Project kick-off: pit-mounted hexapod driving simulator

Racing teams have few test days, so their engineers want to try set-ups and train drivers indoors. We will build a six-axis hexapod driving simulator for them, with a closed GT cabin and a projected picture. It is a premium product, about three machines a year. Drivers judge it by motion and picture; cost comes after both.

Motion, one axis at a time from mid-travel:
- surge and sway ±400 mm, heave ±350 mm
- roll ±20°, pitch ±18°, yaw ±22°
- at least 0.5 m/s along each linear axis
- 8 m/s² in heave at mid-height, and 4 m/s² along any linear axis over its travel

The payload is 950 kg, so that heavier equipment can follow later. All that moves, payload included, may weigh 1,800 kg. Steering feedback is 20 N m continuous and 30 N m peak.

The picture must span at least 150° for a driver who sits on the left of the car. Nothing that carries it may have a natural frequency under 15 Hz.

The site is a heated hall with a concrete pit. There are 5.0 m from pit floor to ceiling. With the deck level and centred, everything that moves must fit within 4.8 m of width. Drivers board from a platform, so the parked deck may stand at most 1.7 m above the pit floor. The supply is 400 V three-phase, 32 A. Images come by optical fibre from a computer room.

Safety follows EN 60204-1. A stop or a mains failure must bring the deck to rest without dropping it, and the driver must then be able to get out. No single fault in a drive may end with metal striking metal.

Greasing and routine inspection must be possible without dismantling the machine. Processes and suppliers are open.

## Design

## What the motion asks of six legs

I place the lower joints in pairs 250 mm apart, each pair's middle on a 1,280 mm radius, and the upper ones in pairs 284 mm apart, with their middles on 1,110 mm. At mid-travel the upper joints stand 1,260 mm above the lower ones and each leg is 1,592 mm long. The brief's single-axis poses then need legs from 1,324 mm (nose down 18°) to 1,890 mm (roll 20°), or 566 mm of stroke. Drivers mix axes, so I give 636 mm between the final limit switches and 660 mm between the buffers.

Three cases load a leg. At mid-travel 1,800 kg puts 1,800 × 9.81 / (6 × 0.79) = 3.7 kN on each. Parking is harder: the deck runs 590 mm back and low, so that its surface is 1,540 mm above the pit floor. A force balance then gives about 7.5 kN on each rear leg. Heave acceleration sets the peak.

## A leg short enough to park low

Hydraulic cylinders would give the force, but they need a power pack, cooling and hoses in the pit. An electric ball screw holds still on a brake and draws little at rest.

A motor in line with the screw is the simplest drive. It replaces a 90 mm belt case with a 235 mm motor, so the closed leg grows from 1,280 to at least 1,425 mm and can't reach the 1,324 mm that pitch needs. I put the motor beside the barrel and drive through a toothed belt, 24 to 48 teeth, to a 40 × 25 mm screw.

The motor gives 18 N m rated and 45 N m peak. With 2:1 and 90% efficiency that is 8.1 and 20 kN, and 2,600 rpm gives 540 mm/s. Parking takes 7,500 × 0.025 / (2π × 2 × 0.9) = 16.6 N m. The far corners of the workspace ask up to an estimated 9 kN, above the rating, so the deck may pass through them but not dwell there.

The rotating parts weigh more than the load suggests: 0.0061 kg m² at the motor acts like 1,540 kg along each leg. For 10 m/s² of heave, that takes 12.2 kN and the deck 7.5 kN, together 19.7 kN.

The chromed rod is 70 mm outside and 55 mm inside. At its thread relief, 20 kN gives 37 MPa of direct stress. A sealed pair of 30 × 72 mm angular-contact bearings takes the thrust at the foot. Four M12 tie rods clamp barrel, bearing housing and gland to the foot plate.

## Joints that also hold the screw's torque

With ball joints at both ends the rod could spin with the screw instead of travelling. The reaction is 20,000 × 0.025 / (2π × 0.9) = 88 N m. Cardan joints hold it, and the rod turns freely in its barrel to give the leg its last freedom. The joint faces lean 38° on the base and 35° on the deck, close to the leg's 37.7° at mid-travel, so the bend is shared between both directions. Yokes and crosses are alloy steel 42CrMo4; the trunnions are case-hardened and run in needle cups.

## Ending a runaway softly

Inductive switches, 12 mm before each buffer, trip the torque off. A polyurethane ring outside the gland takes 700 J in 32 mm inward. Two rings inside take 450 J in 28 mm outward. Metal would meet only after 35 and 30 mm.

## Carrying the picture along

A screen fixed in the hall would save moving mass, but the driver's eye would leave its centre by 400 mm and the cabin would need room to swing inside it. I carry screen and projectors on the deck.

A spherical screen needs moulded panels. Half a cone unrolls flat, so one piece of cloth can be cut and clipped to rolled battens above and below with 36 spring clips. Its mean radius is 1,890 mm, and it leans out 12.5°, which turns its face up toward three projectors overhead. The cabin sits 340 mm right of the deck's middle, which puts the left-hand driver on the screen's axis.

The truss is welded 6061 tube, 20 to 60 mm in diameter with 2 mm walls. Bonded carbon tube would be stiffer and lighter, but every joint would have to be wrapped and cured in the jig. Welding spares that work, but the lower frequency that follows misses the brief. Nine feet and four screen tabs bolt the truss down, so it lifts off in one piece.

## Frame, deck and cabin

The moving frame is a hexagon of 90 × 90 × 3 mm steel box, with outriggers for the truss and a braced post under the rear beam. A 10 mm aluminium deck spreads the cabin's load. The cabin is a welded aluminium tub under ABS covers.

## Making three a year

Nothing here repays casting dies or injection moulds. Beams and tubes are sawn, and tubes notched to fit. Plates are laser-cut, some folded. Leg parts are turned and milled, with bearing and motor seats cut in one set-up. Covers are vacuum formed, which asks for draft (6° on the door ends) and large radii. Their M4 screws pass 5.5 mm holes so that the ABS can grow. Feet have 13 mm holes, and their threads are spotted through after welding, so weld distortion doesn't matter.

Motors, screws, bearings, needle cups, belts, drives, projectors, seat, pedals and harness tensioner are bought. The steering motor drives the wheel directly at 20 N m rated and 30 N m peak.

## Cables, stopping and getting out

Each leg has five leads: power, feedback, brake and two limits. They leave in a slack loop at the foot and enter the enclosure in the middle of the base. Deck supply, earth, fieldbus, stop circuit and fibre hang from the deck's rear.

On a stop, the drives ramp down, the brakes close at rest, and only then does torque drop. A brake holds 25 N m; the 9 kN of the far corners asks 9,000 × 0.025 / (2π × 2) = 18. After a mains failure a 72 V battery feeds the drives, which take the deck back to boarding.

## Assembly and service

The base is welded, levelled and anchored. Legs are built on the bench and bolted on by their flanges. The moving frame is lowered, and each leg is run out into its seat. Deck, cabin and truss follow.

With the leg run out, the bare screw is greased through a plug hole in the barrel. A 90 mm window shows both belt runs. For either job the fitter works under a deck that only brakes and belts hold, so props for the full 1,800 kg must carry it. Changing a belt means propping the deck and removing the belt case.

## Check against the brief

- Travel: met with the present leg. Surge −485/+640, sway ±505, heave −410/+400 mm; roll ±22.5°, pitch −20.3/+22°, yaw ±27°.
- Speed: met. The lowest is heave at the top, 540 / 0.863 = 626 mm/s.
- Heave acceleration: met by calculation, 10 m/s² at mid-height with a centred load; at the 8 asked, one leg may carry 1.5 times its share. Elsewhere I estimate 5 m/s² out to 450 mm; to be tested.
- Payload and moving mass: the structure has 850 kg and I estimate 830; to be weighed.
- Steering: met by the motor's rating.
- Picture: the cloth spans 180° about its axis. Projector coverage is to be tested.
- Natural frequency: missed. I estimate 13 Hz for truss and screen. At equal mass, 15 Hz takes (15/13)² = 1.33 times the stiffness, so the truss must change to carbon tube after all, and its frequency be worked out anew. The moving frame and the legs with their belts carry the picture too: their frequency is still to be calculated, and whatever falls short stiffened.
- Height: 4.33 m at full heave, met there; mixed poses are to be swept slowly.
- Width: met, 4.22 m with the deck centred. Boarding height: met, 1.54 m.
- Supply: to be tested. I estimate 18 kW for a steady lift at full speed; 400 × 32 × √3 = 22 kVA covers that only with a power factor above about 0.8. Rectifier drives without a line choke usually stay below that, and none is drawn: one must be added, or the controller must cap the power. Hard acceleration at speed briefly draws more, up to 6 × 20 × 0.54 = 65 kW at the screws, which must be worked out against the breaker's trip curve.
- Stopping and exit: to be tested. The stop is planned as category 1 of EN 60204-1; the rest of that standard has yet to be checked clause by clause. If the drives are dead and the deck is more than 500 mm forward, the driver leaves by ladder, which must still be added to the model. The right door opens only 4° because of a truss diagonal, so the left one is the exit.
- No metal contact: missed for one fault. The belt is the only link between brake and screw, and the buffers aren't sized for a fall after it breaks. An unbraked runaway at full load in the worst pose slightly exceeds the buffers' rating, by estimate still without metal contact. Each screw needs its own spring-applied brake that closes when the belt fails, and buffers rated for the fall until it bites and for this runaway. Whether both fit is still open: pitch lets the closed leg grow by only 1,324 − 1,280 − 12 = 32 mm.
- Greasing and inspection: access is met, with an 8 mm plug hole and a 90 mm window on each leg and grease nipples in the joints. The props are missing from the model, and must be designed before anyone works under the deck.
- Life of thrust bearings and ball nut: still to be calculated.
- Harness anchorage: the 4 mm bulkhead may yield at the tensioner's 5 kN; to be pull-tested. A beam across it must take that load, and its weight comes out of the 20 kg still free.
- Cost: not costed.

## A deck that still hangs on its belts

The model that follows has none of these changes yet. All of them hold up its release, the truss included.

design.py (build123d, millimetres) builds the pieces and their assembly, and ends with product, the parts list, where each made piece names the folder of its shop programs. Part 1 of 6:

FILE: design.py
"""Pit-mounted six-axis driving simulator: electric hexapod, deck, GT cabin, conical screen and projector truss."""
import functools
import itertools
import math

from build123d import *


def sin(degrees):
    return math.sin(math.radians(degrees))


def cos(degrees):
    return math.cos(math.radians(degrees))


def tan(degrees):
    return math.tan(math.radians(degrees))


def ring(pcd, angles):
    """Points on a bolt circle."""
    return [(pcd / 2 * cos(a), pcd / 2 * sin(a)) for a in angles]


def corners(x, y):
    return [(x, y), (-x, y), (-x, -y), (x, -y)]


def both_sides(half):
    """An outline that is symmetric about x = 0, from its right half."""
    return [*half, *[(-x, y) for x, y in reversed(half) if x]]


DIAGONALS = (45, 135, 225, 315)
BOTH, RIGHT, LEFT, ACROSS = (1, -1), (1,), (-1,), (0,)
HANDS = ((1, "right"), (-1, "left"))
RIVET_NUTS, RIVET_SINK = {5: (7, 12, 6), 6: (9, 15, 8), 8: (11, 17, 10)}, 1.5  # by thread: hole, length, threaded length
CLINCH_NUTS = {4: (5.4, 7.9, 2), 6: (8.75, 11, 4)}  # by thread: shank, body, height
TAP_RUNOUT = 5  # drilled beyond the thread in a blind hole
ON_BASE = (Align.CENTER, Align.CENTER, Align.MIN)

# ---- Hexapod. The origin is on the pit floor in the middle of the base; the driver looks along +y.
BASE_CORNERS = (270, 30, 150)
LOWER_R, LOWER_PAIR, LOWER_Z = 1280, 250, 230  # lower cardans
UPPER_R, UPPER_PAIR, UPPER_DROP = 1110, 284, 200  # upper cardans, under the top of the moving frame
PARK_SURGE, PARK_RISE = -590, 1050  # parked for boarding: run back, and low
LEG_MIN, STROKE, MID_RISE = 1280, 660, 1260  # from buffer to buffer; 636 mm of it lie between the final limits
LOWER_TILT, LOWER_TOE, UPPER_TILT = 38, 38, 35  # the joint faces look along the legs at mid-stroke

# ---- Cardan joint. A yoke's origin is the middle of its flange face.
YOKE_H, FLANGE_D, FLANGE_T = 85, 130, 14
SPIGOT_D, SPIGOT_H, SPIGOT_PLAY = 50, 3, 0.06
FLANGE_BOLTS = ring(104, DIAGONALS)  # four M12, between the ears of both yokes; bent 15 degrees away from one, the joint uncovers it for a straight driver
EAR_IN, EAR_OUT, EAR_R, EAR_FILLET, EAR_CROWN = 38, 62, 27, 16, (12, 7)
CUP_D, CUP_L, CUP_PRESS, TRUNNION_D, NEEDLE_D = 35, 21, 0.03, 25, 2.5  # solid needle cup
CUP_END, CUP_FLOOR, THRUST_T, CUP_SEAL_W, BORE_LEAD = 57, 3.5, 1.5, 3, 0.8
CLIP_GROOVE_W = 1.6  # DIN 472 for a bore of 35
CROSS_HALF, CROSS_ARM, CROSS_T, CROSS_FILLET = 34, 40, 40, 12
PIN_SEAT, PIN_PLAY, PIN_PRESS, PIN_COLLAR_D, PIN_COLLAR_T, PIN_ROOT = 13, 0.01, 0.04, 30, 1.5, 0.5
PIN_END = CUP_END - CUP_FLOOR - THRUST_T - 0.03  # the circlips are picked by thickness to take up this float
PULLER_D, PULLER_THREAD = 10, 15  # in the end of each short trunnion

# ---- Leg. z runs along it from the lower cardan's centre, x toward the motor
CASE_FLOOR, CASE_TOP, PLATE_TOP, HOUSING_TOP = 109, 175, 200, 227
CASE_X, CASE_W, CASE_R = (-85, 270), 170, 25
CASE_BOLTS = [(x, s * y) for x, y in ((-66, 66), (85, 72), (255, 55)) for s in BOTH]
CASE_POCKET = (68, 42)  # radii round the two pulleys
CASE_DOWELS, DOWEL_DEPTH, CASE_THREAD = [(30, 75), (256, 0)], 12, 24
BELT_WINDOW_X, BELT_WINDOW_D, BELT_COVER_D, BELT_COVER_T = 130, 90, 120, 2  # in the case's floor: both runs of the belt are seen and plucked through it
BELT_COVER_BOLTS, BELT_COVER_THREAD = ring(106, (0, 120, 240)), 10
BELT_PITCH, BELT_W, BELT_TEETH, SCREW_TEETH, MOTOR_TEETH = 8, 50, 80, 48, 24  # HTD 8M
BELT_BACK, BELT_LAND, BELT_TOOTH = 1.55, 0.69, [(0.96, 3.17), (1.77, 2.61), (2.37, 1.56), (2.9, 0)]
MOTOR_X, BELT_Z, PULLEY_L = 173.3, 143, 56
MOTOR_SQUARE, MOTOR_L, MOTOR_PILOT, MOTOR_SHAFT, MOTOR_FLANGE = 140, 235, 130, 32, 12  # IEC flange FF165
MOTOR_BOLTS = ring(165, DIAGONALS)
MOTOR_SLIDE, NUT_BAR_W, NUT_BAR_T, NUT_BAR_SEAT = 3, 20, 10, 12  # the motor slides each way in slots, to fit and tension the belt
NUT_BAR_Y = MOTOR_BOLTS[0][1]
CAM_D, CAM_T, CAM_THROW = 30, 10, 4  # an eccentric pushes the motor out
CAM_SOCKET, CAM_PILOT, CAM_SOCKET_Y = 6, 6.1, -7  # for a long hexagon key, ISO 2936, which comes down between barrel and motor
CAM_X = MOTOR_X - (MOTOR_SQUARE + CAM_D) / 2
CLAMP_BUSH_D, CLAMP_BUSH_L, CLAMP_BUSH_SEAT, CLAMP_BUSH_GRIP = 50, 20, 27, 0.04  # keyless, in the screw's pulley
MOTOR_KEY = (40, 10, 8)
MOTOR_PLUGS, BRAKE_PLUG_D = {"power": 25, "feedback": -25}, 15  # the brake has a plug of its own between them
PILOT_DEPTH, SCREW_HOLE, MOTOR_HOLE = 4, 62, 76
BEARING_BORE, BEARING_D, BEARING_W, BEARING_Z = 30, 72, 19, 187  # angular contact 7306, a sealed pair
SHAFT_SEAL_D, SHAFT_SEAL_W = 62, 7  # DIN 3760; it keeps the screw's grease from bearings and belt
SEAL_LEAD_D, SEAL_LEAD_ANGLE, SEAL_LEAD_R = 36.8, 20, 2  # DIN 3760: the cone on the screw that opens the lip, and its blend into the land
SHIM_T = 0.5  # picked at assembly, so that the housing nips the outer rings by 0.05
SCREW_D, SCREW_LEAD, SCREW_FOOT, SCREW_TOP, SCREW_END_D = 40, 25, 115, 1060, 25
NUT_D, NUT_L, NUT_FLANGE_D, NUT_FLANGE_T = 63, 88, 93, 14  # DIN 69051
NUT_BOLTS, NUT_THREAD = ring(78, (45, 75, 105, 135, 225, 255, 285, 315)), 20  # DIN 69051-5, hole pattern 2
# A runaway at 540 mm/s brings 300 J; the final limit has the motor's torque off before the buffer is met.
# Inward, 9.2 kN of load add 295 J: the lower buffer, free to spread on its seat above the tie rods' nuts, takes 700 J in 32 mm.
# Outward, 3.1 kN add 90 J: the two upper rings round the piston's neck take 450 J in 28 mm, and then fill under 90 % of their room.
OVERRUN_IN, OVERRUN_OUT, HOUSING_SPIGOT = 35, 30, 8  # no metal meets within the overrun
LOWER_BUFFER, UPPER_BUFFER, BUFFER_SPACER = (120, 90, 65), (101, 84, 32), (108, 78, 2)  # outside, bore and height
UPPER_STACK = 2 * UPPER_BUFFER[2] + BUFFER_SPACER[2]
NUT_Z = HOUSING_TOP + HOUSING_SPIGOT + OVERRUN_IN + 8  # with the leg fully in; the heads of the nut's M8 screws hang under it
PISTON_Z, PISTON_L, PISTON_D, PISTON_THREAD = NUT_Z + NUT_FLANGE_T, 96, 108, 20
PISTON_NECK_D, PISTON_SHOULDER = 76, PISTON_L + OVERRUN_OUT - UPPER_STACK
GUIDE_SEAT, GUIDE_L = 89, 15
GUIDE_PLAY, GUIDE_SEAT_PLAY, GUIDE_SLIT = 0.1, 0.02, 4  # the wear ring runs close in the honed barrel, and takes the leg's bending off the ball nut
ROD_D, ROD_BORE, ROD_THREAD, ROD_PITCH, RELIEF = 70, 55, 64, 2, 6
ROD_END_T, ROD_END_BOSS, ROD_END_D, ROD_END_THREAD, ROD_END_FLANGE = 22, 15, 80, 25, 145  # the flange is as wide as the lower buffer spreads
ROD_END_Z = LEG_MIN - YOKE_H - ROD_END_T - ROD_END_BOSS
SET_SCREW_D, SET_SCREW_L, PISTON_SET_Z, ROD_END_SET_Z = 6, 6, 84, 10  # they lock the rod's two threads against the screw's torque
PISTON_VENT_Z, PISTON_VENT_D = 73, 4.5  # lets the inside of the rod breathe
ROD_Z = PISTON_Z + PISTON_L - PISTON_THREAD
ROD_L = ROD_END_Z + ROD_END_THREAD - ROD_Z
BARREL_D, BARREL_BORE, BARREL_SPIGOT_D, BARREL_SPIGOT = 120, 110, 118, 6
BUSH_D, BUSH_L, BUSH_Z, WIPER_D, WIPER_H = 80, 35, PISTON_Z + PISTON_L + STROKE + OVERRUN_OUT, 78, 7
GLAND_D, GLAND_T, GLAND_RECESS, GLAND_NOSE_D, GLAND_NOSE_PLAY = 165, 26, 19, 88, 0.2  # the recess takes the barrel's spigot and the end of the upper buffer
GLAND_Z = BUSH_Z - GLAND_RECESS
GLAND_L = ROD_END_Z - OVERRUN_IN - GLAND_Z
BARREL_L = GLAND_Z + BARREL_SPIGOT - HOUSING_TOP
BUFFER_SEAT_Z, BUFFER_SEAT_HUB, BUFFER_SEAT_T, BUFFER_SEAT_SET_Z = GLAND_Z + GLAND_T, 112, 6, 8  # its hub stands on the gland inside the four nuts, and its disc covers them
BUFFER_SEAT_L = ROD_END_Z + ROD_END_BOSS - LOWER_BUFFER[2] - BUFFER_SEAT_Z
TIE_RODS, TIE_ROD_Z, TIE_ROD_L, TIE_THREAD = ring(136, DIAGONALS), 178, 923, 30
FINAL_LIMIT = 12  # so far before each buffer a switch sees the piston: 22 ms at full speed, where switch, relay and torque-off take 20
SWITCH_Z = (PISTON_Z + GUIDE_L + FINAL_LIMIT, PISTON_Z + PISTON_SHOULDER + STROKE - FINAL_LIMIT)
BREATHER_Z, GREASE_Z = (HOUSING_TOP + 20, SWITCH_Z[1] - 26), 700  # with the leg out, a lance greases the bare screw through the plug's hole
BARREL_PORTS = [(z, 12) for z in SWITCH_Z + BREATHER_Z] + [(GREASE_Z, 8)]  # fine threads, 1 mm

# ---- Base and pit enclosure
BASE_BOX, BASE_BEAM_L, BASE_APOTHEM = (200, 100, 6), 1900, 700  # boxes: width, height, wall
CORNER_PLATE, CORNER_PLATE_T = both_sides([(150, 980), (360, 1100), (200, 1480)]), 20
ANCHORS = both_sides([(130, 1420), (235, 1270)])  # four M20 a corner
BLOCK_D, BLOCK_THREAD, BLOCK_H = 140, 20, LOWER_Z - YOKE_H * cos(LOWER_TILT) - CORNER_PLATE_T
BLOCK_DOWELS = [(-45, 0), (45, 0)]  # they set each block's place and toe on the welded base; it is then welded round its three open quarters
BEARER_BOX, BEARER_Y = (50, 100, 4), 300
CABINET, CABINET_T, CABINET_Y, LID_LIP = (780, 1090, 310), 2, 95, 28
CABINET_BOLTS = [(x, y - CABINET_Y) for x, y in corners(345, BEARER_Y)]
ENTRY_D, ENTRY_Z = 60, 90
FRONT_ENTRIES, REAR_ENTRIES, RESISTOR_ENTRY, MAINS_GLAND_D = (-275, -165, 165, 275), (-110, 0, 110), 280, 50
LEG_LEADS = [(-9, -6, 14), (9, -6, 9), (17, 6, 6), (-5, 10, 5), (5, 10, 5)]  # place in the cord grip, and diameter
LOOM_LEADS = [(-18, 0, 14), (-5, 0, 8), (6, 0, 8), (18, 0, 8), (0, 13, 6), (-12, 15, 10)]
VIDEO_LEAD = 3  # in the enclosure's grip, the network lead has its hole
DESK_LEADS, RESISTOR_LEADS = [(13, 14, 9), (0, -15, 9)], [(5, 0, 14), (-12, 0, 6)]
# Angles are welded inside the folded tray: one in each corner, one beside the stop button, and a rim that the lid is screwed to
ANGLE_W, ANGLE_T, UPRIGHT_Z, STIFFENER_Y = 20, 4, 6, 90
UPRIGHT_L = CABINET[2] - ANGLE_W - UPRIGHT_Z
INSIDE_X, INSIDE_Y = (size / 2 - CABINET_T for size in CABINET[:2])
LID_GAP, LID_TOP, LID_SCREW_INSET = 4, CABINET[2] + CABINET_T, 12
LID_SCREWS = [(s * (INSIDE_X - LID_SCREW_INSET), y) for s in BOTH for y in (-450, 0, 450)] + [(0, s * (INSIDE_Y - LID_SCREW_INSET)) for s in BOTH]
HANDLE, HANDLE_AT, HANDLE_BOLTS = (20, 140, 36), (300, 0), [(0, -60), (0, 60)]
SIDE_COVER, SIDE_COVER_AT, SIDE_COVER_BOLTS, SIDE_WINDOW = (160, 250), (440, 145), corners(65, 105), (100, 180)  # on the left wall, in front of the earth bar
FANS, FAN_D, FAN_PITCH = [(-430, 170), (-280, 170)], 114, 105  # at the back of the right wall; they draw the air along all six drives
VENT, VENTS = (200, 6), [(x, z) for x in (-220, 0, 220) for z in range(150, 270, 14)]  # across the front wall: 0.9 kW of losses warm 280 m3/h by 10 K
SHELL_EARTH, LID_EARTH, STUD_D, STUD_L = (300, 120), (-330, 400), 5, 15  # self-clinching studs inside the left wall and under the lid, masked from the coat
RESISTOR, RESISTOR_BOLTS = (490, 185, 150), [(-260, 0), (260, 0)]  # in the open, on the right rear base beam
BASE_EARTH = (320, 50)  # on the same beam; the paint is masked under every lug
DESK_STATION, DESK_PITCH, DESK_AT = (330, 90, 70), 52, (-480, 1950)
PANEL_DEVICES = {"Pit stop button": (60, 200), "Pilot lamp": (-30, 200), "Fault lamp": (-120, 200)}  # in the left wall; this stop is for the fitter who works at the enclosure
STOP_HEAD = [(15, 0), (15, 18), (20, 18), (20, 28), (14, 32), (0, 32)]
CHASSIS, CHASSIS_T, LUG_T, LUG = (730, 1040), 8, 3, 9
DRIVE_X = range(-275, 276, 110)
EARTH_BAR, EARTH_WAYS, EARTH_PITCH = (14, 200, 18), 14, 14  # one conductor a terminal, as EN 60204-1 asks
# what stands on the chassis plate: size, and the place of each
SWITCHGEAR = {
    "Servo drive": ((80, 240, 170), [(x, 200) for x in DRIVE_X]),
    "Motion controller": ((150, 120, 90), [(250, -80)]),
    "Settling brake": ((80, 70, 50), [(x, 400) for x in DRIVE_X]),
    "Safety relay": ((90, 110, 115), [(-315, -80)]),
    "Contactor": ((55, 100, 120), [(-237, -80), (-177, -80)]),
    "Control supply": ((85, 125, 130), [(210, -390)]),
    "Mains filter": ((60, 220, 100), [(-200, -330)]),
    "Main isolator": ((72, 90, 80), [(-285, -290)]),
    "Control breaker": ((54, 90, 80), [(-303, -435)]),
    "Deck breaker": ((36, 90, 80), [(-253, -435), (-343, -280)]),
    "Brake chopper": ((50, 240, 90), [(305, -330)]),
    "Battery unit": ((110, 100, 125), [(210, -235)]),
    "Return battery": ((290, 190, 125), [(-8, -295)]),
    "Brake release": ((180, 70, 60), [(78, 2)]),
    "Feed block": ((120, 70, 60), [(-82, 2)]),
    "Earth bar": (EARTH_BAR, [(-345, 380)]),
}
BOARD, BOARD_T, BOARD_AT, BOARD_HOLES = (160, 100), 1.6, (0, -110), corners(75, 45) + [(0, 12)]

# ---- Moving frame. The deck's origin is on top of the frame, midway between the rear posts.
FRAME_CENTRE_Y = 648
FRAME_BOX, MAIN_APOTHEM, CORNER_APOTHEM = (90, 90, 3), 668, 990
FASCIA, FASCIA_T, FASCIA_X, FASCIA_BOLTS = (600, 76), 2, 445, corners(275, 22) + [(0, 22), (0, -22)]
REAR_BEAM_BOLTS = [(s * FASCIA_X + x, z) for s in BOTH for x, z in FASCIA_BOLTS]
JOINT_BOX, JOINT_PAD_T, JOINT_PAD_Y = (150, 150, 6), 20, (-68, 190)
OUTRIGGER_BOX, OUTRIGGER_SIDE, OUTRIGGER_TIP = (50, 70, 4), 670, 1920
ROOT_KNEE, ROOT_KNEE_T = [(0, -20), (240, -20), (240, -55), (0, -130), (-80, -105), (-80, -FRAME_BOX[1]), (0, -FRAME_BOX[1])], 6  # two hook each front outrigger under its main beam
EDGE_BOX, EDGE_BEAM_R, FRONT_BEAM_Y = (40, 60, 2), 1525, 1300
MID_FOOT_R, END_FOOT_R, RISER_H, STAY_LUG_R, STAY_LUG_H, CORNER_LUG_Z = 1213, 1877, 70, 1500, 36, -100
FOOT_D, FOOT_T, FOOT_PAD_T, FOOT_BOLTS = 124, 8, 10, ring(100, DIAGONALS)  # four M8
# Feet and rail tabs are tacked on while the truss stands on its own moving frame, and the threads are then spotted through their wide holes.
FOOT_HOLE, FOOT_WASHER_D, FOOT_WASHER_T = 13, 23, 4  # DIN 6340
WING, WING_T = [(782, -65), (1425, -68), (1475, 0), (1435, 62), (1100, 272), (737, 272), (750, 120), (782, 40)], 10
WING_RIB, WING_RIB_SIDE = [(0, 0), (390, 0), (390, -18), (0, -78)], 136
FRAME_EARTH, FOOT_EARTH = (900, -30), (-48, 0)  # M5, for the lugs on the right wing and the right rear foot
RAMP_BAR, RAMP_L, RAMP_MITRE, RAMP_X = (40, 50), 50, 60, -808  # a wedge on the left wing leads the foot up to the deck's corner
KING_BOX, KING_L, KING_BRACE_BOX, KING_BRACE_Z, KING_BRACE_ANGLE = (70, 70, 3), 430, (50, 50, 3), -425, 30
KING_COVER, KING_BOLTS = (400, 58), corners(175, 16)
JOIST_BOX, DECK_T, DECK_SINK_D = (50, 50, 4), 10, 13.6
JOIST_START, JOIST_L, JOIST_BOLTS, SIDE_JOIST_X = 15, 1660, (-650, 0, 780), 733  # the three long ones butt on the rear joist
DECK = both_sides([(760, -35), (760, 15), (430, 1680)])
DECK_TOP = JOIST_BOX[1] + DECK_T
WALKWAY, WALKWAY_T = [(-716, 280), (-1110, 280), (-1210, 1150), (-1000, 1400), (-494, 1400)], 18
WALKWAY_BOLTS = (120, 370, 620)  # along the beam under it

# ---- Screen: one cloth, half a cone, clipped taut to two battens that ribs hold between two rolled rails
SCREEN_Y, SCREEN_Z, SCREEN_R, SCREEN_LEAN, BAYS = 590, (85, 1312), 1890, 12.5, 6
SCREEN_MID, SCREEN_SLANT, BAY_ARC = sum(SCREEN_Z) / 2, (SCREEN_Z[1] - SCREEN_Z[0]) / cos(SCREEN_LEAN), 180 / BAYS
FILM_T, BATTEN_W, BATTEN_T, RAIL_TAB_R = 0.5, 40, 5, 1722
CLIP_W, CLIP_REACH, CLIP_T, CLIP_ANGLES = 20, 12, 0.6, (2, 15, 28)  # along each bay
HEM_W, HEMS = 24, {"Lower hem": (SCREEN_Z[0], 330), "Upper hem": (455, SCREEN_Z[1])}
RIB_BOX, LOWER_RAIL_BOX, UPPER_RAIL_BOX = (20, 40, 2), (32, 64, 2), (64, 32, 2)
LOWER_RAIL_R, LOWER_RAIL_ARC, UPPER_RAIL_R, UPPER_RAIL_ARC, UPPER_RAIL_Z = 1760, 184, 2045, 124, 1331

POST_X, TUBE_WALL, NODE_FLAT = 1395, 2, 24
NODES = {
    "peak": ((0, 540, 2190), 100),
    "eave": ((POST_X, 0, 1295), 66),
    "side": ((2050, 975, 1390), 60),
    "brow": ((2080, 1890, 1750), 60),
    "hanger": ((1340, 2130, 1390.5), 60),
    "hub": ((0, 505, 1880), 60),
}
INNER_FOOT, CLAMP_Z, CLAMP_T, CLAMP_Y = (817, 183), 400, 6, SCREEN_Y - RIB_BOX[1] / 2
PROJECTOR, PROJECTOR_BOLTS, PROJECTOR_PLATE_T = (300, 320, 120), corners(70, 70), 6
PROJECTOR_PITCH, PROJECTOR_YAW = 24, 60
AIM_GAP, AIM_SCREWS, AIM_PAN = 6, corners(48, 72), 5  # push screws set tilt and roll by 2 degrees each way; the pull screws pan in slots
SLEEVE_D, SLEEVE_WALL, SLEEVE_SPAN = 50, 2.4, (570, 905)  # a bright doubler of telescoping tube on each side rafter, where a projector's stay meets it
TAPED, TAPE_SPAN, TAPE_T = ("Hub strut", "Hub tie"), (80, 330), 0.3  # on the right, in the projectors' exhaust
SIDE_PROJECTOR, MIDDLE_PROJECTOR = (460, 850, 1790), (0, 700, 1775)  # the middle of the top face
# In the order of assembly: diameter, sides, the two ends, and the moves that take it out again on the right side.
# An end is a node, a foot, or (chord, distance along it).
TUBES = {
    "Rear rafter": (50, BOTH, "peak", "eave", None),
    "Front rafter": (50, BOTH, "peak", "brow", None),
    "Side rafter": (45, BOTH, "peak", "side", None),
    "Inner rafter": (40, BOTH, "peak", "hanger", None),
    "Crown post": (40, RIGHT, "peak", "hub", None),
    "Rear eave": (50, ACROSS, "eave", "eave", [(0, -52, -86), (0, -400, 0)]),
    "Rear post": (60, BOTH, "eave", "rear foot", None),
    "Front tie": (35, ACROSS, ("Inner rafter", 1420), ("Inner rafter", 1420), [(1, 36, -18), (0, 0, 800)]),
    "Collar": (30, ACROSS, ("Rear rafter", 830), ("Rear rafter", 830), [(0, -21, -34), (0, 0, -800)]),
    "Projector bar": (30, ACROSS, ("Inner rafter", 670), ("Inner rafter", 670), [(1, 36, -18), (0, 0, 800)]),
    "Brow tie": (35, BOTH, ("Front rafter", 2460), ("Side rafter", 2180), [(61, 28, -20), (800, 0, 0)]),
    "Hanger tie": (25, BOTH, ("Front rafter", 2460), ("Inner rafter", 2160), [(31, 24, -10), (0, 800, 800)]),
    "Side eave": (30, BOTH, ("Side rafter", 2190), ("Rear rafter", 1690), [(36, 1, -17), (800, -400, 0)]),
    "Gable strut": (25, BOTH, ("Rear rafter", 830), ("Rear eave", 820), [(-40, 1, 1), (0, -800, 800)]),
    "Hub strut": (25, BOTH, ("Crown post", 240), ("Rear eave", 840), [(17, -2, 36), (0, 800, -400)]),
    "Hub tie": (25, BOTH, ("Crown post", 220), ("Rear rafter", 820), [(23, 11, -31), (0, 0, -800)]),
    "Under web A": (25, BOTH, ("Side rafter", 2150), ("Inner rafter", 1420), [(26, 22, -21), (0, -400, -800)]),
    "Under web B": (20, BOTH, ("Side rafter", 1370), ("Inner rafter", 1380), [(35, 20, 1), (800, 0, 0)]),
    "Hip strut": (30, BOTH, ("Side rafter", 1370), ("Rear rafter", 1640), [(36, 1, -17), (0, 400, -800)]),
    "Hip tie": (25, BOTH, ("Side rafter", 1330), ("Rear rafter", 830), [(39, -6, -8), (0, 0, 800)]),
    "Hub stay": (20, BOTH, ("Crown post", 190), ("Side rafter", 1370), [(23, 2, -33), (0, 0, -800)]),
    "Top web A": (25, BOTH, ("Front rafter", 1750), ("Side rafter", 2080), [(38, 12, -2), (800, 0, 0)]),
    "Top web B": (25, BOTH, ("Front rafter", 1700), ("Side rafter", 1390), [(36, 15, -10), (800, 0, 800)]),
    "Top web C": (25, BOTH, ("Front rafter", 1140), ("Side rafter", 1330), [(38, 13, -3), (0, -800, 800)]),
    "Top web D": (20, BOTH, ("Front rafter", 1110), ("Side rafter", 830), [(39, 10, 1), (0, 0, 800)]),
    "Top web E": (20, BOTH, ("Front rafter", 700), ("Side rafter", 800), [(28, 19, -20), (0, 0, -800)]),
    "Front web A": (25, BOTH, ("Front rafter", 1750), ("Inner rafter", 2110), [(30, 25, -11), (0, 800, 800)]),
    "Front web B": (25, BOTH, ("Front rafter", 1710), ("Inner rafter", 1450), [(28, 26, -10), (0, 800, 800)]),
    "Front web C": (25, BOTH, ("Front rafter", 1150), ("Inner rafter", 1340), [(28, 29, -4), (0, 800, 800)]),
    "Under web C": (20, BOTH, ("Side rafter", 810), ("Inner rafter", 1320), [(24, 17, -27), (0, 0, -800)]),
    "Side post": (50, BOTH, "side", "side foot", None),
    "Brow strut": (30, BOTH, ("Front rafter", 2410), ("Side post", 1270), [(-2, 14, -38), (0, 0, -800)]),
    "Front strut": (35, BOTH, ("Front rafter", 2480), "front foot", None),
    "Side diagonal": (45, BOTH, ("Rear post", 30), "middle foot", None),
    "Screen knee": (30, BOTH, ("Side post", 1270), "clamp front", [(10, -35, 0), (800, 0, 0)]),
    "Screen diagonal": (30, BOTH, ("Rear post", 120), "clamp back", [(33, 0, -22), (0, 0, -800)]),
    "Rear diagonal": (45, LEFT, ("Rear post", 100), "inner foot", None),
    "Door brace": (30, RIGHT, ("Rear eave", 660), ("Rear post", 440), [(-27, 0, -29), (0, 0, -800)]),
    "Upper door stay": (20, RIGHT, ("Rear post", 460), ("Screen diagonal", 1020), [(9, 10, -38), (0, 0, -800)]),
    "Lower door stay": (20, RIGHT, ("Rear post", 1200), "clamp low", [(25, 30, -6), (0, 0, -800)]),
    "Side hanger": (30, BOTH, ("Front rafter", 540), "side projector", None),
    "Outer stay": (25, BOTH, ("Side rafter", 640), "outer plate", None),
    "Inner stay": (25, BOTH, ("Inner rafter", 760), "inner plate", None),
    "Middle stay": (35, RIGHT, ("Crown post", 130), "middle plate", None),  # it holds the middle projector against sway
    "Middle hanger": (25, RIGHT, ("Projector bar", 403), "middle projector", None),
}
TWINS = ("Rear rafter", "Front rafter", "Inner rafter", "Rear post", "Side post", "Brow tie", "Hanger tie", "Side eave", "Gable strut", "Hub tie", "Under web A", "Under web B", "Hip strut", "Hip tie", "Hub stay", "Top web A", "Top web B", "Top web C", "Top web D", "Top web E", "Front web A", "Front web B", "Front web C", "Under web C", "Side diagonal", "Plan brace")  # alike on both sides

CABIN_X = 340  # puts the driver on the screen's axis
FLOOR_T, PANEL_T, SIDE_T = 6, 4, 6
FLOOR_TOP = DECK_TOP + FLOOR_T
TUB_HALF, TUB_REAR, TUB_FRONT, BULKHEAD_Y = 697, 40, 1750, 200
TANK_HALF, TANK_Z, SHELF_Z, SCUTTLE_Z = 590, 580, 826, 690
FLOOR = both_sides([(590, 30), (690, 10), (850, 10), (850, 110), (TUB_HALF + 3, 230), (TUB_HALF + 3, TUB_FRONT + 10)])
CABIN_BOLTS = [(x, y) for x in (-620, -40) for y in (280, 950, 1450)]  # six M12
SIDE_FRAME = [(20, FLOOR_TOP), (TUB_FRONT, FLOOR_TOP), (TUB_FRONT, SCUTTLE_Z), (1400, SCUTTLE_Z), (1400, 270), (1342, 208), (513, 208), (300, 620), (300, SHELF_Z), (20, SHELF_Z)]
SHELF = both_sides([(325, -148), (380, -152), (540, -266), (TUB_HALF, 240), (TUB_HALF, 332), (400, 332), (350, BULKHEAD_Y + PANEL_T)])
SCUTTLE = both_sides([(500, 1120), (500, 1410), (TUB_HALF, 1410), (TUB_HALF, TUB_FRONT + PANEL_T)])
WINDOW_PANEL, WINDOW_Y = both_sides([(362, 0), (378, 45), (372, 120), (340, 172)]), -140
REAR_PILLAR_BOX, REAR_PILLAR_H = (80, 50, 3), 630
REAR_PILLAR_BOLTS = [(x, 0) for x in (-150, -80, -45, -10)]  # fixing points in its rear face, from its middle
ROOF_AT, ROOF_RAKE, ROOF_Y, ROOF_WALL = (0, 328, 1006), 3, (-420, 660), 4.1
ROOF_ROWS = [(-440, 575, 76), (-170, 580, 108), (120, 580, 114), (400, 555, 90), (680, 430, 40)]  # y, half width, crown
CANT_X, PILLAR_D, PILLAR_WALL = 525, 50, 3
PILLAR_RUN, PILLAR_R, PILLAR_BEND, PILLAR_SPLAY, PILLAR_LEG = 400, 700, 29, 20, 500
# formed covers: the corners of the core, and the radius that rounds it
COVER_WALL, DOOR_WALL = 3, 3.2
EAR_CORE = ([(365, -95, -30), (525, -212, -30), (662, 245, -30), (655, 290, -30), (440, 290, -30), (378, -80, 118), (505, -185, 50), (475, -110, 112), (560, 272, 142), (455, 272, 142), (635, 250, 40)], 20)
SILL_CORE = ([(260, 88, -30), (1440, 88, -30), (1440, 168, -30), (440, 168, -30), (560, 110, 120), (1415, 116, 162), (1415, 128, 170), (600, 138, 120)], 18)
QUARTER_CORE = ([(92, 210, -25), (412, 210, -25), (155, 722, -25), (92, 722, -25), (200, 225, 55), (396, 225, 55), (345, 320, 98), (295, 415, 110), (182, 640, 110), (108, 640, 92), (140, 700, 60)], 12)
COWL_CORE = ([(s * x, y, z) for s in BOTH for x, y, z in ((430, 1205, -45), (520, 1500, -45), (400, 1690, -45), (400, 1225, 45), (200, 1300, 62), (440, 1480, 25), (200, 1620, 20))], 50)
# Each cover has a flange, screwed through wide holes that let the ABS grow and shrink: its outline and its screws
COVER_HOLE = 5.5
EAR_FLANGE = ([(318, -105), (524, -252), (546, -240), (695, 240), (695, 319), (402, 319)], [(345, -50), (400, 230), (528, -236), (680, 305)])
SILL_FLANGE = ([(250, 67), (1482, 67), (1482, 206), (465, 206), (250, 103)], [(263, 88), (1470, 85), *[(y, 196) for y in range(540, 1441, 180)]])
QUARTER_FLANGE = ([(73, 194), (432, 194), (446, 222), (182, 750), (73, 750)], [(90, 212), (418, 250), (308, 470), (198, 690)])
COWL_FLANGE = (both_sides([(460, 1153), (496, 1190), (532, 1330), (532, 1400), (575, 1460), (575, 1515), (430, 1744)]), both_sides([(483, 1205), (561, 1500), (300, 1733)]))
ROOF_FLANGE = (both_sides([(580, ROOF_Y[0]), (592, 0), (590, 175), (577, 310), (556, 420), (524, 512), (482, 594), (434, ROOF_Y[1])]), both_sides([(570, -370), (580, -60), (577, 200), (549, 405)]))
ROOF_VENT, ROOF_VENTS = (150, 50), both_sides([(305, -160)])
EAR_HOLES = [(18, 2, 50), (-34, 38, 18), (-36, 8, 18), (70, -10, 18)]  # in the rear face; the large one is plugged
ROOF_BOW, ROOF_BOW_Y = both_sides([(515, 0), (515, 12), (488, 27), (458, 37), (400, 52), (290, 65), (150, 74), (0, 77)]), -404
HEADER_D, HEADER_Y = 40, 375  # ties the two screen pillars under the roof
TREAD_Y, TREAD_W, TREAD_RIBS, TREAD_RIB_H = (620, 1400), 122, (700, 1010, 1320), 90  # inside the left sill, which is stepped on
DOOR_ROWS = [(150, 100, 210, 790), (520, 160, 195, 770), (950, 215, 170, 747), (1470, 245, 140, 720)]  # y, how far waist and shoulder stand out, top
DOOR_FLANK = [(244, 0.48), (308, 0.79), (410, 0.95), (540, 1)]  # z, share of the waist
DOOR_FRONT, DOOR_REAR, DOOR_Z, DOOR_DRAFT, DOOR_EDGE_R = 1440, (468, 168), (196, 794), 6, 12
INTAKE_D, INTAKE_Z, INTAKE_OUT = 70, 705, 110  # the mouth in the rear face of the door's shoulder; it is sawn round
DOOR_FLANGE = ([(450, 189), (1462, 189), (1462, 727), (146, 796)], [(427, 250), (302, 500), (182, 740), *[(1454, z) for z in (230, 460, 700)]])
HINGE_X, HINGE_Y, HINGE_Z, HINGE_D, HINGE_L = TUB_HALF + 10, 1490, (310, 620), 20, 50
DOOR_OPEN, DOOR_SWING, CATCH_AT = 45, {-1: 60, 1: 4}, (255, 700)  # the right door only comes ajar: a truss diagonal stands beside it
# A sprung slam bolt on each door catches behind the side frame, and needs no power. The driver draws it by a cord, a helper by its knob through the open window.
LOCK_AT, LOCK_BODY, LOCK_BOLTS = (306, 700), (90, 36, 38), [(-45, -28), (-45, 28)]
BOLT_W, BOLT_Z, BOLT_OUT, BOLT_TRAVEL, KNOB_X, KNOB_STEM = 20, (14.5, 32.5), 18, 14, -35, 10
CATCH_D, CORD_ON_DOOR = 46, (1100, 560)  # the plate that the door switch sees; the front end of the pull cord
KEEPER_AT = (HINGE_Y - 5, HINGE_Z[0] + HINGE_L + 5)  # a screw's tip over the lower hinge keeps the door on its pins
CHECK_ON_DOOR, CHECK_ON_SHELF = (1200, 525), (78, -52)  # the ends of the left door's check cable
COLUMN_AT, COLUMN_RAKE, HUB_BOLTS, WHEEL_MOTOR_BOLTS = (-CABIN_X, 1150, 575), 15, ring(70, range(0, 360, 60)), ring(145, DIAGONALS)
DASH_BOX, DASH_Y, CHEEK_X = (50, 50, 3), 1435, 80  # the beam and two cheeks that carry the steering motor
SEAT_Y, SEAT_BOLTS, PEDAL_Y, PEDAL_BOLTS, MOUNT_T = 700, corners(255, 150), 1590, corners(165, 65), 5
SPEAKER, SPEAKER_BOLTS, FRONT_SPEAKER, REAR_SPEAKER = (130, 130, 195), [(-75, 0), (75, 0)], (600, 1330, 545), (523, 122)
CABIN_STOP_AT, CABIN_STOP_BOLTS = (228, 40), [(-46, 0), (46, 0)]  # on the column plate beside the wheel, 570 mm from the driver's shoulder
BOX_HALF, BOX_Y, BOX_Z, BOX_BOLTS = 168, -325, (470, 822), corners(148, 150)
TRAY, TRAY_T = both_sides([(215, -425), (215, -360), (BOX_HALF + 6, -320), (BOX_HALF + 6, TUB_REAR)]), 15
HOOD_T, BOX_ENTRY_D = 3, 40
TRAY_ENTRY, HOOD_ENTRY = (-138, -10), (-240, 260)  # cable holes: x and y; y and drop
CONDUIT_D, CONDUIT_BORE, CONDUIT_CUFF, CONDUIT_RIB = 28.5, 23, (32, 12), (5, 10)  # from the tray down to the deck; rib width and pitch
CONDUIT_DROP, CONDUIT_R, CONDUIT_BEND = 260, 130, 60
BRACKET_BAR, BRACKET_X, BRACKET_Z = (100, 80), (520, 685), 475
LINK_BAR, LINK_OUTER, LINK_INNER, ROD_EYE_REACH, ROD_EYE_H = (35, 35), (557, -38), (185, -395), 36, 44
LINK_THREAD, LINK_FLUTE, LINK_HOLES, LINK_HOLE_D = 28, (8, 4), (48, 78), 13  # a flute down each face; two cross holes near each end
STAY_D, STAY_EYE_X, STAY_EYE_D, STAY_EYE_L, STAY_FEET = 30, 660, 40, 56, {-1: (-930, -3), 1: (170, -3)}
STAY_FOOT, STAY_FOOT_BOLTS = (160, 56), [(-66, -15), (-66, 15), (66, 15)]
TENSIONER_AT, TENSIONER_BOLTS = (-370, 705), corners(72, 72)
DRUM_D, DRUM_REACH, STRAP_WAY = 68, 400, 90  # the strap runs forward through the hollow pedestal
STRAP_W, STRAP_T, SHOULDER_X, SHOULDER_W = 75, 2, 70, 50
STRAP_Z = TENSIONER_AT[1] - (DRUM_D + STRAP_T) / 2
# what stands in the rear box, in the order of fitting: size and place
BOX_GEAR = {
    "Cabin supply": ((60, 90, 100), (100, -40)),
    "Earth bar": (EARTH_BAR, (-145, -185)),
    "Cabin interface": ((70, 160, 110), (100, -215)),
    "Terminal strip": ((60, 220, 60), (-90, -185)),
    "Tensioner drive": ((80, 180, 150), (0, -185)),
}
STRIP_WAYS, STRIP_PITCH, STRIP_ROWS = 9, 24, 36  # a cable's cores take one block of terminals, from one side
TANK_GRIP_AT, CABIN_GRIP_AT, SPEAKER_GRIP_AT = (-70, 530), (10, 530), (-60, 680)  # in the box's front
CABIN_LEADS = [(*at, d) for at, d in zip(ring(36, range(0, 360, 45)), (9, 5, 5, 6, 6, 6, 5, 5))]
CABIN_SIGNALS = [(*at, 5) for at in ring(12, (90, 330, 210))]  # in the same grip: fieldbus to the steering motor, audio to the front loudspeakers
SPEAKER_LEADS, SPEAKER_SIGNALS = [(10, 0, 6), (-10, 0, 6)], [(10, 14, 5), (-10, 14, 5)]  # mains, and audio
SIGNAL_PLUG = 30  # from a unit's mains plug to its signal plug
SERVICE_COVER, SERVICE_AT, SERVICE_WINDOW, SERVICE_PITCH = (340, 100), (60, 260), (110, 76), 140
SERVICE_BOLTS = [(k * SERVICE_PITCH, s * 24) for k in (-1, 0, 1) for s in BOTH]
TANK_STRIP, TANK_STRIP_AT, TANK_STRIP_BOLTS = (340, 70), (0, 350), [(x, 10) for x in (-141, -47, 47, 141)]  # a doubler over the service cover
JUNCTION_AT, JUNCTION_BOLTS = (-40, 150), corners(90, 42)
JUNCTION_BOX, FIBRE_GLAND, FIBRE_PITCH = (156, 110, 60), (15, 18), 22  # M12 glands: across flats, and length
BULKHEAD_ENTRY_D, TUB_EARTH = 70, (-20, -30)
LOOM_AT = (-230, 110)  # where the hanging loom comes up through deck and floor

# ---- Catalogue parts
CUP_CIRCLIP_T = 1.5  # ring thickness
CUP_CIRCLIP_LUG = 5.4  # height of the lugs, across the ring
CUP_CIRCLIP_B = 3.4  # ring's width opposite the gap
CUP_CIRCLIP_HOLE = 2.5  # plier holes
CUP_CIRCLIP_GROOVE = 37  # groove diameter
CUP_CIRCLIP_GAP = 7.6  # gap between the lugs, fitted
SCREW_CIRCLIP_T = 1.2  # ring thickness
SCREW_CIRCLIP_LUG = 4.4  # height of the lugs, across the ring
SCREW_CIRCLIP_B = 3  # ring's width opposite the gap
SCREW_CIRCLIP_HOLE = 2  # plier holes
SCREW_CIRCLIP_WIDE = 4  # width of a lug, along the ring
SCREW_CIRCLIP_GROOVE = 23.9  # groove diameter
SCREW_CIRCLIP_GAP = 4.2  # gap between the lugs, fitted
STANDOFF_M = 3  # both threads, major diameter
STANDOFF_PITCH = 0.5  # thread pitch
STANDOFF_L = 10  # length of the hexagon, the height that it gives
STANDOFF_STUD = 6  # stud length
STANDOFF_AF = 5.5  # width across flats
STANDOFF_DEPTH = 6  # female thread depth


# ======== Shapes that many pieces share
def revolved(profile):
    """A turned body from its (radius, z) outline."""
    with BuildPart() as body:
        with BuildSketch(Plane.XZ):
            Polygon(*profile, align=None)
        revolve(axis=Axis.Z)
    return body.part


def sleeve(outer, bore, length, lead=0.5):
    """The outline of a bush with a lead-in on each edge."""
    a, b = bore / 2, outer / 2
    return [(a + lead, 0), (b - lead, 0), (b, lead), (b, length - lead), (b - lead, length), (a + lead, length), (a, length - lead), (a, lead)]


def drillings(plane, points, d, depth, tapped=False, pointed=False):
    """What drills take out under a face. A blind tapped hole goes on at the tap drill's size."""
    core = {4: 3.3, 5: 4.2, 8: 6.8, 10: 8.5, 12: 10.2}[d] / 2 if tapped else 0
    foot = [(core, -depth), (core, -depth - TAP_RUNOUT), (0, -depth - TAP_RUNOUT - core * tan(31))] if tapped else [(0, -depth - pointed * d / 2 * tan(31))]
    hole = revolved([(0, 0), (d / 2, 0), (d / 2, -depth), *foot])
    return [plane.location * Pos(x, y) * hole for x, y in points]


def rivet_holes(plane, points, d, wall):
    """Countersunk holes for rivet nuts, through one wall."""
    r = RIVET_NUTS[d][0] / 2
    hole = revolved([(0, 0), (r + RIVET_SINK, 0), (r, -RIVET_SINK), (r, -wall), (0, -wall)])
    return [plane.location * Pos(x, y) * hole for x, y in points]


def sized(d, points):
    return [(x, y, d) for x, y in points]


def plate(outline, thickness, holes=(), corner=0, windows=()):
    """A flat piece on z = 0. The outline is a diameter or a list of corners; holes are (x, y, d)."""
    with BuildPart() as flat:
        with BuildSketch() as face:
            if isinstance(outline, list):
                Polygon(*outline, align=None)
            else:
                Circle(outline / 2)
            for window in windows:
                Polygon(*window, align=None, mode=Mode.SUBTRACT)
            if corner:
                fillet(face.vertices(), corner)
            for x, y, d in holes:
                with Locations((x, y)):
                    Circle(d / 2, mode=Mode.SUBTRACT)
        extrude(amount=thickness, dir=(0, 0, 1))
    return flat.part


def section(box):
    """A flat bar (w, h), or a hollow section (w, h, wall) with corners of twice its wall."""
    with BuildSketch() as face:
        if len(box) == 2:
            Rectangle(*box)
        else:
            w, h, wall = box
            RectangleRounded(w, h, 2 * wall)
            RectangleRounded(w - 2 * wall, h - 2 * wall, wall, mode=Mode.SUBTRACT)
    return face.sketch


def beam(box, length, start=0, end=0):
    """A sawn length along x about the origin. A mitre moves its cut by tan(mitre) * y."""
    with BuildPart() as bar:
        extrude(Plane.YZ * section(box), amount=length / 2 + box[0], both=True)
        split(bisect_by=Plane((-length / 2, 0, 0), z_dir=(1, -tan(start), 0)), keep=Keep.TOP)
        split(bisect_by=Plane((length / 2, 0, 0), z_dir=(1, -tan(end), 0)), keep=Keep.BOTTOM)
    return bar.part


BEND_R, BEND_K = 1.5, 0.43  # inside radius in thicknesses, and the neutral layer on the brake


def allowance(thickness, angle=90):
    return math.radians(angle) * thickness * (BEND_R + BEND_K)


def bend_line(outside, thickness):
    """Where a square bend lies in the blank, if the wall's outer face is to stand so far from the middle."""
    return outside - thickness * (BEND_R + 1) + allowance(thickness) / 2


def unfolded(outside, height, thickness):
    """Where a point at that height on such a wall lies in the blank."""
    return bend_line(outside, thickness) + bend_line(height, thickness)


def fold(flange, thickness, heading, distance, angle):
    """Brings what lies beyond a bend from the flat into its place."""
    out, half = Vector(cos(heading), sin(heading)), allowance(thickness, angle) / 2
    axis = Axis(out * (distance - half) + (0, 0, thickness * (BEND_R + 1)), out.cross(Vector(0, 0, 1)))
    return flange.translate(out * -2 * half).rotate(axis, angle)


def folded(blank, thickness, bends):
    """Folds a blank upward. A bend is (heading of its flange, distance of its line from the origin, angle)."""
    for heading, distance, angle in bends:
        out, half = Vector(cos(heading), sin(heading)), allowance(thickness, angle) / 2
        root = Plane(out * (distance - half), z_dir=out)
        axis = Axis(root.origin + (0, 0, thickness * (BEND_R + 1)), out.cross(Vector(0, 0, 1)))
        flange = fold(blank.split(root.offset(2 * half), Keep.TOP), thickness, heading, distance, angle)
        with BuildPart() as sheet:
            add(blank)
            split(bisect_by=root, keep=Keep.BOTTOM)
            revolve(sheet.faces().filter_by(root).sort_by_distance(root.origin)[0], axis, angle)
            add(flange)
        blank = sheet.part
    return blank


def tray_blank(half_x, half_y, height, thickness):
    """The outline and the four bends of a tray with open corners."""
    a, b = half_x - thickness * (BEND_R + 1) - 0.5, half_y - thickness * (BEND_R + 1) - 0.5
    x, y = unfolded(half_x, height, thickness), unfolded(half_y, height, thickness)
    bends = [(heading, bend_line(half, thickness), 90) for heading, half in ((90, half_y), (270, half_y), (0, half_x), (180, half_x))]
    return both_sides([(a, -y), (a, -b), (x, -b), (x, b), (a, b), (a, y)]), bends


def rounded_form(core, side=1, wall=0):
    """The shape that a cover is formed over; with a wall, the cover's outside."""
    points, radius = core
    with BuildPart() as form:
        ConvexPolyhedron([(side * x, y, z) for x, y, z in points])
        offset(amount=radius + wall, kind=Kind.ARC)
    return form.part


def formed(outside, inside, flange, side, wall, root=0):
    """A formed cover on z = 0, with its flange; root is the radius between them."""
    with BuildPart() as cover:
        add(outside)
        split(bisect_by=Plane.XY, keep=Keep.TOP)
        add(flange_plate(flange, side, wall))
        if root:
            rim = cover.faces().filter_by(Plane.XY).filter_by_position(Axis.Z, 1, wall + 1).sort_by(SortBy.AREA)[-1]
            fillet(rim.inner_wires().sort_by(SortBy.LENGTH)[-1].edges(), root)
        add(inside, mode=Mode.SUBTRACT)
    return cover.part


def handed(points, side):
    return [(side * x, y) for x, y in points]


def flange_plate(flange, side=1, wall=COVER_WALL):
    return plate(handed(flange[0], side), wall, sized(COVER_HOLE, handed(flange[1], side)), 10)


# ======== Cardan joint
def make_yoke():
    with BuildPart() as yoke:
        with BuildSketch(Plane.YZ):
            Rectangle(2 * EAR_R, YOKE_H, align=(Align.CENTER, Align.MIN))
            with Locations((0, YOKE_H)):
                Circle(EAR_R)
        extrude(amount=EAR_OUT, both=True)
        with BuildSketch(Plane.XZ):
            with Locations((0, FLANGE_T + YOKE_H)):
                RectangleRounded(2 * EAR_IN, 2 * YOKE_H, EAR_FILLET)
        extrude(amount=FLANGE_D, both=True, mode=Mode.SUBTRACT)
        with Locations((0, 0, -SPIGOT_H)):
            Box(2 * FLANGE_D, 2 * FLANGE_D, SPIGOT_H + FLANGE_T, align=ON_BASE)
        add(revolved(yoke_blank()), mode=Mode.INTERSECT)
        with BuildSketch(Plane.YZ):
            with Locations((0, YOKE_H)):
                Circle(CUP_D / 2)
        extrude(amount=FLANGE_D, both=True, mode=Mode.SUBTRACT)
        with Locations(*[(s * (CUP_END + CLIP_GROOVE_W / 2), 0, YOKE_H) for s in BOTH]):
            Cylinder(CUP_CIRCLIP_GROOVE / 2, CLIP_GROOVE_W, rotation=(0, 90, 0), mode=Mode.SUBTRACT)
        add([lead_in(Plane((s * EAR_OUT, 0, YOKE_H), z_dir=(s, 0, 0)), CUP_D, BORE_LEAD) for s in BOTH], mode=Mode.SUBTRACT)
        add(drillings(Plane.XY.offset(FLANGE_T), FLANGE_BOLTS, 13, FLANGE_T), mode=Mode.SUBTRACT)
    return yoke.part


def yoke_blank():
    spigot, rim, top, (inward, down) = (SPIGOT_D - SPIGOT_PLAY) / 2, FLANGE_D / 2, YOKE_H + EAR_R + 0.5, EAR_CROWN
    crown = [(rim, top - down), (rim - inward / 3, top - down / 2), (rim - inward, top)]
    return [(0, -SPIGOT_H), (spigot - 0.8, -SPIGOT_H), (spigot, 0.8 - SPIGOT_H), (spigot, 0), (rim - 1, 0), (rim, 1), *crown, (0, top)]


def make_cross():
    """The spider's body; its hardened trunnions are pressed in, not forged on"""
    with BuildPart() as cross:
        with BuildSketch() as face:
            Rectangle(2 * CROSS_HALF, CROSS_ARM)
            Rectangle(CROSS_ARM, 2 * CROSS_HALF)
            fillet(face.vertices().sort_by_distance((0, 0, 0))[:4], CROSS_FILLET)
        extrude(amount=CROSS_T / 2, both=True)
        Cylinder(TRUNNION_D / 2, 2 * EAR_IN, rotation=(0, 90, 0), mode=Mode.SUBTRACT)
        Cylinder(TRUNNION_D / 2, 2 * EAR_IN, rotation=(90, 0, 0), mode=Mode.SUBTRACT)
        add([lead_in(Plane((x, y, 0), z_dir=(x, y, 0)), TRUNNION_D, BORE_LEAD) for x, y in ring(2 * CROSS_HALF, range(0, 360, 90))], mode=Mode.SUBTRACT)
    return cross.part

def pin_profile(through):
    """A trunnion along z from the joint's centre: pressed into the cross up to its collar, and ground to h6 under the needles."""
    race, seat, collar, neck = (TRUNNION_D - PIN_PLAY) / 2, (TRUNNION_D + PIN_PRESS) / 2, PIN_COLLAR_D / 2, CROSS_HALF + PIN_COLLAR_T
    start = [(0, -PIN_END), (race - 1, -PIN_END), (race, 1 - PIN_END), (race, -CROSS_HALF), (seat, 1 - CROSS_HALF)] if through else [(0, PIN_SEAT), (seat - 1, PIN_SEAT), (seat, PIN_SEAT + 1)]
    middle = [(seat, CROSS_HALF - PIN_ROOT), (seat + PIN_ROOT, CROSS_HALF), (collar, CROSS_HALF), (collar, neck), (race + PIN_ROOT, neck), (race, neck + PIN_ROOT)]
    return start + middle + [(race, PIN_END - 1), (race - 1, PIN_END), (0, PIN_END)]


def make_cross_pin():
    return revolved(pin_profile(True))


def make_trunnion():
    with BuildPart() as trunnion:
        add(revolved(pin_profile(False)))
        add(drillings(Plane.XY.offset(PIN_END), [(0, 0)], PULLER_D, PULLER_THREAD, tapped=True), mode=Mode.SUBTRACT)
    return trunnion.part


CUP_BORE = TRUNNION_D + 2 * NEEDLE_D


def make_needle_cup():
    """With the grease nipple in its floor, standing 2.5 proud; the nipple's thread also takes a puller."""
    a, b = (CUP_D + CUP_PRESS) / 2, CUP_BORE / 2
    return revolved([(1, -1), (2.5, -2.5), (5, -2.5), (5, 0), (a - 0.3, 0), (a, 0.3), (a, CUP_L - 0.6), (a - 0.6, CUP_L), (b, CUP_L), (b, CUP_FLOOR), (1, CUP_FLOOR)])


def make_thrust_disc():
    """Between the trunnion's end and the cup's floor: 4 kN as parked are 12 MPa on it."""
    return revolved([(r, z + CUP_FLOOR) for r, z in sleeve(CUP_BORE, 6, THRUST_T, 0.2)])


def make_cup_seal():
    lip, rim, back = TRUNNION_D / 2 - 0.03, CUP_BORE / 2, CUP_L - CUP_SEAL_W
    return revolved([(lip + 1.2, back), (rim, back), (rim, CUP_L), (lip, CUP_L)])


def make_needle_set():
    """The needles, drawn as the ring that they fill"""
    start = CUP_FLOOR + THRUST_T + 0.1
    return revolved([(r, z + start) for r, z in sleeve(CUP_BORE - 0.02, TRUNNION_D + 0.02, CUP_L - CUP_SEAL_W - 0.1 - start, 0.3)])


def make_cup_circlip():
    outer = CUP_CIRCLIP_GROOVE / 2  # it presses on the groove's floor
    reach, across = outer - CUP_CIRCLIP_LUG + CUP_CIRCLIP_HOLE, CUP_CIRCLIP_GAP / 2 + CUP_CIRCLIP_HOLE  # a plier hole from the middle of the ring, and of the gap
    turn = math.asin(across / reach)
    with BuildPart() as ring:
        with BuildSketch() as flat:
            Circle(outer + CUP_CIRCLIP_B)
            with Locations((0, -0.2 * CUP_CIRCLIP_B)):
                Circle(outer - 0.8 * CUP_CIRCLIP_B, mode=Mode.SUBTRACT)  # off centre: the ring thins towards its lugs
            with Locations(Location((0, 0, 0), (0, 0, math.degrees(turn)))):
                with Locations((-CUP_CIRCLIP_GAP / 4, -outer)):
                    Rectangle(2 * CUP_CIRCLIP_HOLE + CUP_CIRCLIP_GAP / 2, 2 * CUP_CIRCLIP_LUG)
            mirror(about=Plane.YZ)
            Circle(outer, mode=Mode.INTERSECT)
            Rectangle(CUP_CIRCLIP_GAP, 2 * outer, align=(Align.CENTER, Align.MAX), mode=Mode.SUBTRACT)
            fillet(flat.vertices(), 0.2 * CUP_CIRCLIP_B)
            with Locations(*[(side * across, -reach * math.cos(turn)) for side in (-1, 1)]):
                Circle(CUP_CIRCLIP_HOLE / 2, mode=Mode.SUBTRACT)  # for the pliers
        extrude(amount=CUP_CIRCLIP_T)
    return ring.part


# ======== Leg
CASE_OUTLINE = [(CASE_X[0], -CASE_W / 2), (CASE_X[1], -CASE_W / 2), (CASE_X[1], CASE_W / 2), (CASE_X[0], CASE_W / 2)]


def belt_pocket():
    big, small = CASE_POCKET
    lean = math.degrees(math.asin((big - small) / MOTOR_X))
    a, b = (big * sin(lean), big * cos(lean)), (MOTOR_X + small * sin(lean), small * cos(lean))
    with BuildSketch() as pocket:
        with BuildLine():
            Line(a, b)
            ThreePointArc(b, (MOTOR_X + small, 0), (b[0], -b[1]))
            Line((b[0], -b[1]), (a[0], -a[1]))
            ThreePointArc((a[0], -a[1]), (-big, 0), a)
        make_face()
    return pocket.sketch


def make_belt_case():
    height = CASE_TOP - YOKE_H
    top, under = Plane.XY.offset(height), Plane((0, 0, 0), (1, 0, 0), (0, 0, -1))
    with BuildPart() as case:
        add(plate(CASE_OUTLINE, height, corner=CASE_R))
        extrude(top * belt_pocket(), amount=CASE_TOP - CASE_FLOOR, dir=(0, 0, -1), mode=Mode.SUBTRACT)
        add(drillings(top, CASE_BOLTS, 10, CASE_THREAD, tapped=True), mode=Mode.SUBTRACT)
        add(drillings(top, CASE_DOWELS, 8, DOWEL_DEPTH) + drillings(top.offset(-DOWEL_DEPTH), CASE_DOWELS, 7.8, 1), mode=Mode.SUBTRACT)
        add(drillings(under, [(0, 0)], SPIGOT_D, PILOT_DEPTH), mode=Mode.SUBTRACT)
        add(drillings(under, [(y, x) for x, y in FLANGE_BOLTS], 12, CASE_FLOOR - YOKE_H), mode=Mode.SUBTRACT)
        add(lead_in(under, SPIGOT_D), mode=Mode.SUBTRACT)
        add(drillings(under, [(BELT_WINDOW_X, 0)], BELT_WINDOW_D, CASE_FLOOR - YOKE_H), mode=Mode.SUBTRACT)
        add(drillings(under, shifted(BELT_COVER_BOLTS, BELT_WINDOW_X, 0), 4, BELT_COVER_THREAD, tapped=True), mode=Mode.SUBTRACT)
    return case.part


def make_belt_cover():
    return plate(BELT_COVER_D, BELT_COVER_T, sized(4.5, BELT_COVER_BOLTS))


def belt_cam_blank():
    return plate(CAM_D, CAM_T, [(0, CAM_THROW, 8.2), (0, CAM_SOCKET_Y, CAM_PILOT)])


def make_belt_cam():
    with BuildPart() as cam:
        add(belt_cam_blank())
        with BuildSketch():
            with Locations((0, CAM_SOCKET_Y)):
                RegularPolygon(CAM_SOCKET / 2, 6, major_radius=False)
        extrude(amount=CAM_T, mode=Mode.SUBTRACT)
    return cam.part


def lead_in(plane, d, size=1):
    """The chamfer at the mouth of a seat."""
    return plane.location * revolved([(0, 0), (d / 2 + size, 0), (d / 2, -size), (0, -size)])


def make_foot_plate():
    thickness = PLATE_TOP - CASE_TOP
    top, recess = Plane.XY.offset(thickness), MOTOR_PILOT + 2 * MOTOR_SLIDE
    holes = [(0, 0, SCREW_HOLE), (MOTOR_X, 0, MOTOR_HOLE), *sized(11, CASE_BOLTS), *sized(8.1, CASE_DOWELS), *sized(12, TIE_RODS), (CAM_X, CAM_THROW, 8)]
    with BuildPart() as foot:
        add(plate(CASE_OUTLINE, thickness, holes, CASE_R))
        add(drillings(top, [(0, 0)], BEARING_D, PLATE_TOP - BEARING_Z), mode=Mode.SUBTRACT)
        add(drillings(top, [(MOTOR_X, 0)], recess, PILOT_DEPTH), mode=Mode.SUBTRACT)
        add([lead_in(top, BEARING_D, 0.5), Pos(MOTOR_X, 0) * lead_in(top, recess, 0.5)], mode=Mode.SUBTRACT)
        with BuildSketch():
            with Locations(*[(MOTOR_X + x, y) for x, y in MOTOR_BOLTS]):
                SlotCenterToCenter(2 * MOTOR_SLIDE, 11)
        extrude(amount=thickness, mode=Mode.SUBTRACT)
        with BuildSketch():
            with Locations(*[(MOTOR_X, s * NUT_BAR_Y) for s in BOTH]):
                SlotCenterToCenter(2 * (NUT_BAR_Y + MOTOR_SLIDE), NUT_BAR_W + 1)
        extrude(amount=NUT_BAR_SEAT, mode=Mode.SUBTRACT)
    return foot.part


def make_nut_bar():
    with BuildPart() as bar:
        with BuildSketch():
            SlotCenterToCenter(2 * NUT_BAR_Y, NUT_BAR_W)
            with Locations(*[(s * NUT_BAR_Y, 0) for s in BOTH]):
                Circle(5, mode=Mode.SUBTRACT)
        extrude(amount=NUT_BAR_T)
    return bar.part


def make_bearing_shim():
    return plate(BEARING_D - 0.1, SHIM_T, [(0, 0, 56)])


def side_hole(radius, z, d, depth):
    """A radial hole, drilled from -x."""
    return drillings(Plane((-radius, 0, z), z_dir=(-1, 0, 0)), [(0, 0)], d, depth)


def housing_profile():
    seat, top, spigot = BEARING_Z + 2 * BEARING_W + SHIM_T - PLATE_TOP, HOUSING_TOP - PLATE_TOP, BARREL_BORE / 2 - 0.05
    end, bore, seal = top + HOUSING_SPIGOT, BEARING_D / 2, SHAFT_SEAL_D / 2
    return [(bore + 1, 0), (59, 0), (60, 1), (60, top - 0.5), (59.5, top), (spigot, top), (spigot, end - 1), (spigot - 1, end), (22, end),
            (22, seat + SHAFT_SEAL_W + 0.5), (seal, seat + SHAFT_SEAL_W + 0.5), (seal, seat + 0.5), (seal + 0.5, seat), (bore, seat), (bore, 1)]


def make_bearing_housing():
    return revolved(housing_profile())


def piston_profile():
    bore, seat, rim, neck, thread = NUT_D / 2, GUIDE_SEAT / 2, PISTON_D / 2, PISTON_NECK_D / 2, ROD_THREAD / 2
    step = PISTON_L - PISTON_THREAD
    return [(bore + 1, 0), (seat - 1, 0), (seat, 1), (seat, GUIDE_L), (rim, GUIDE_L), (rim, PISTON_SHOULDER - 0.5), (rim - 0.5, PISTON_SHOULDER), (neck, PISTON_SHOULDER), (neck, PISTON_L - 4), (neck - 2, PISTON_L),
            (thread + 1, PISTON_L), (thread, PISTON_L - 1), (thread, step), (thread + 0.5, step), (thread + 0.5, step - RELIEF), (bore, step - RELIEF), (bore, 1)]


def make_piston():
    with BuildPart() as piston:
        add(revolved(piston_profile()))
        add(drillings(Plane((0, 0, 0), (1, 0, 0), (0, 0, -1)), NUT_BOLTS, 8, NUT_THREAD, tapped=True), mode=Mode.SUBTRACT)
        add(side_hole(PISTON_NECK_D / 2, PISTON_SET_Z, SET_SCREW_D, 10) + side_hole(PISTON_NECK_D / 2, PISTON_VENT_Z, PISTON_VENT_D, 10), mode=Mode.SUBTRACT)
    return piston.part


GUIDE_RING = sleeve(BARREL_BORE - GUIDE_PLAY, GUIDE_SEAT + GUIDE_SEAT_PLAY, GUIDE_L - 0.2, 0.6)
STEADY_RING = sleeve(ROD_BORE - 0.6, SCREW_END_D + 0.1, 20, 1)
ROD_BUSH = sleeve(BUSH_D + 0.09, ROD_D + 0.08, BUSH_L, 1)  # its bore closes by about 0.06 as it is pressed in
ROD_PLAY = 0.08
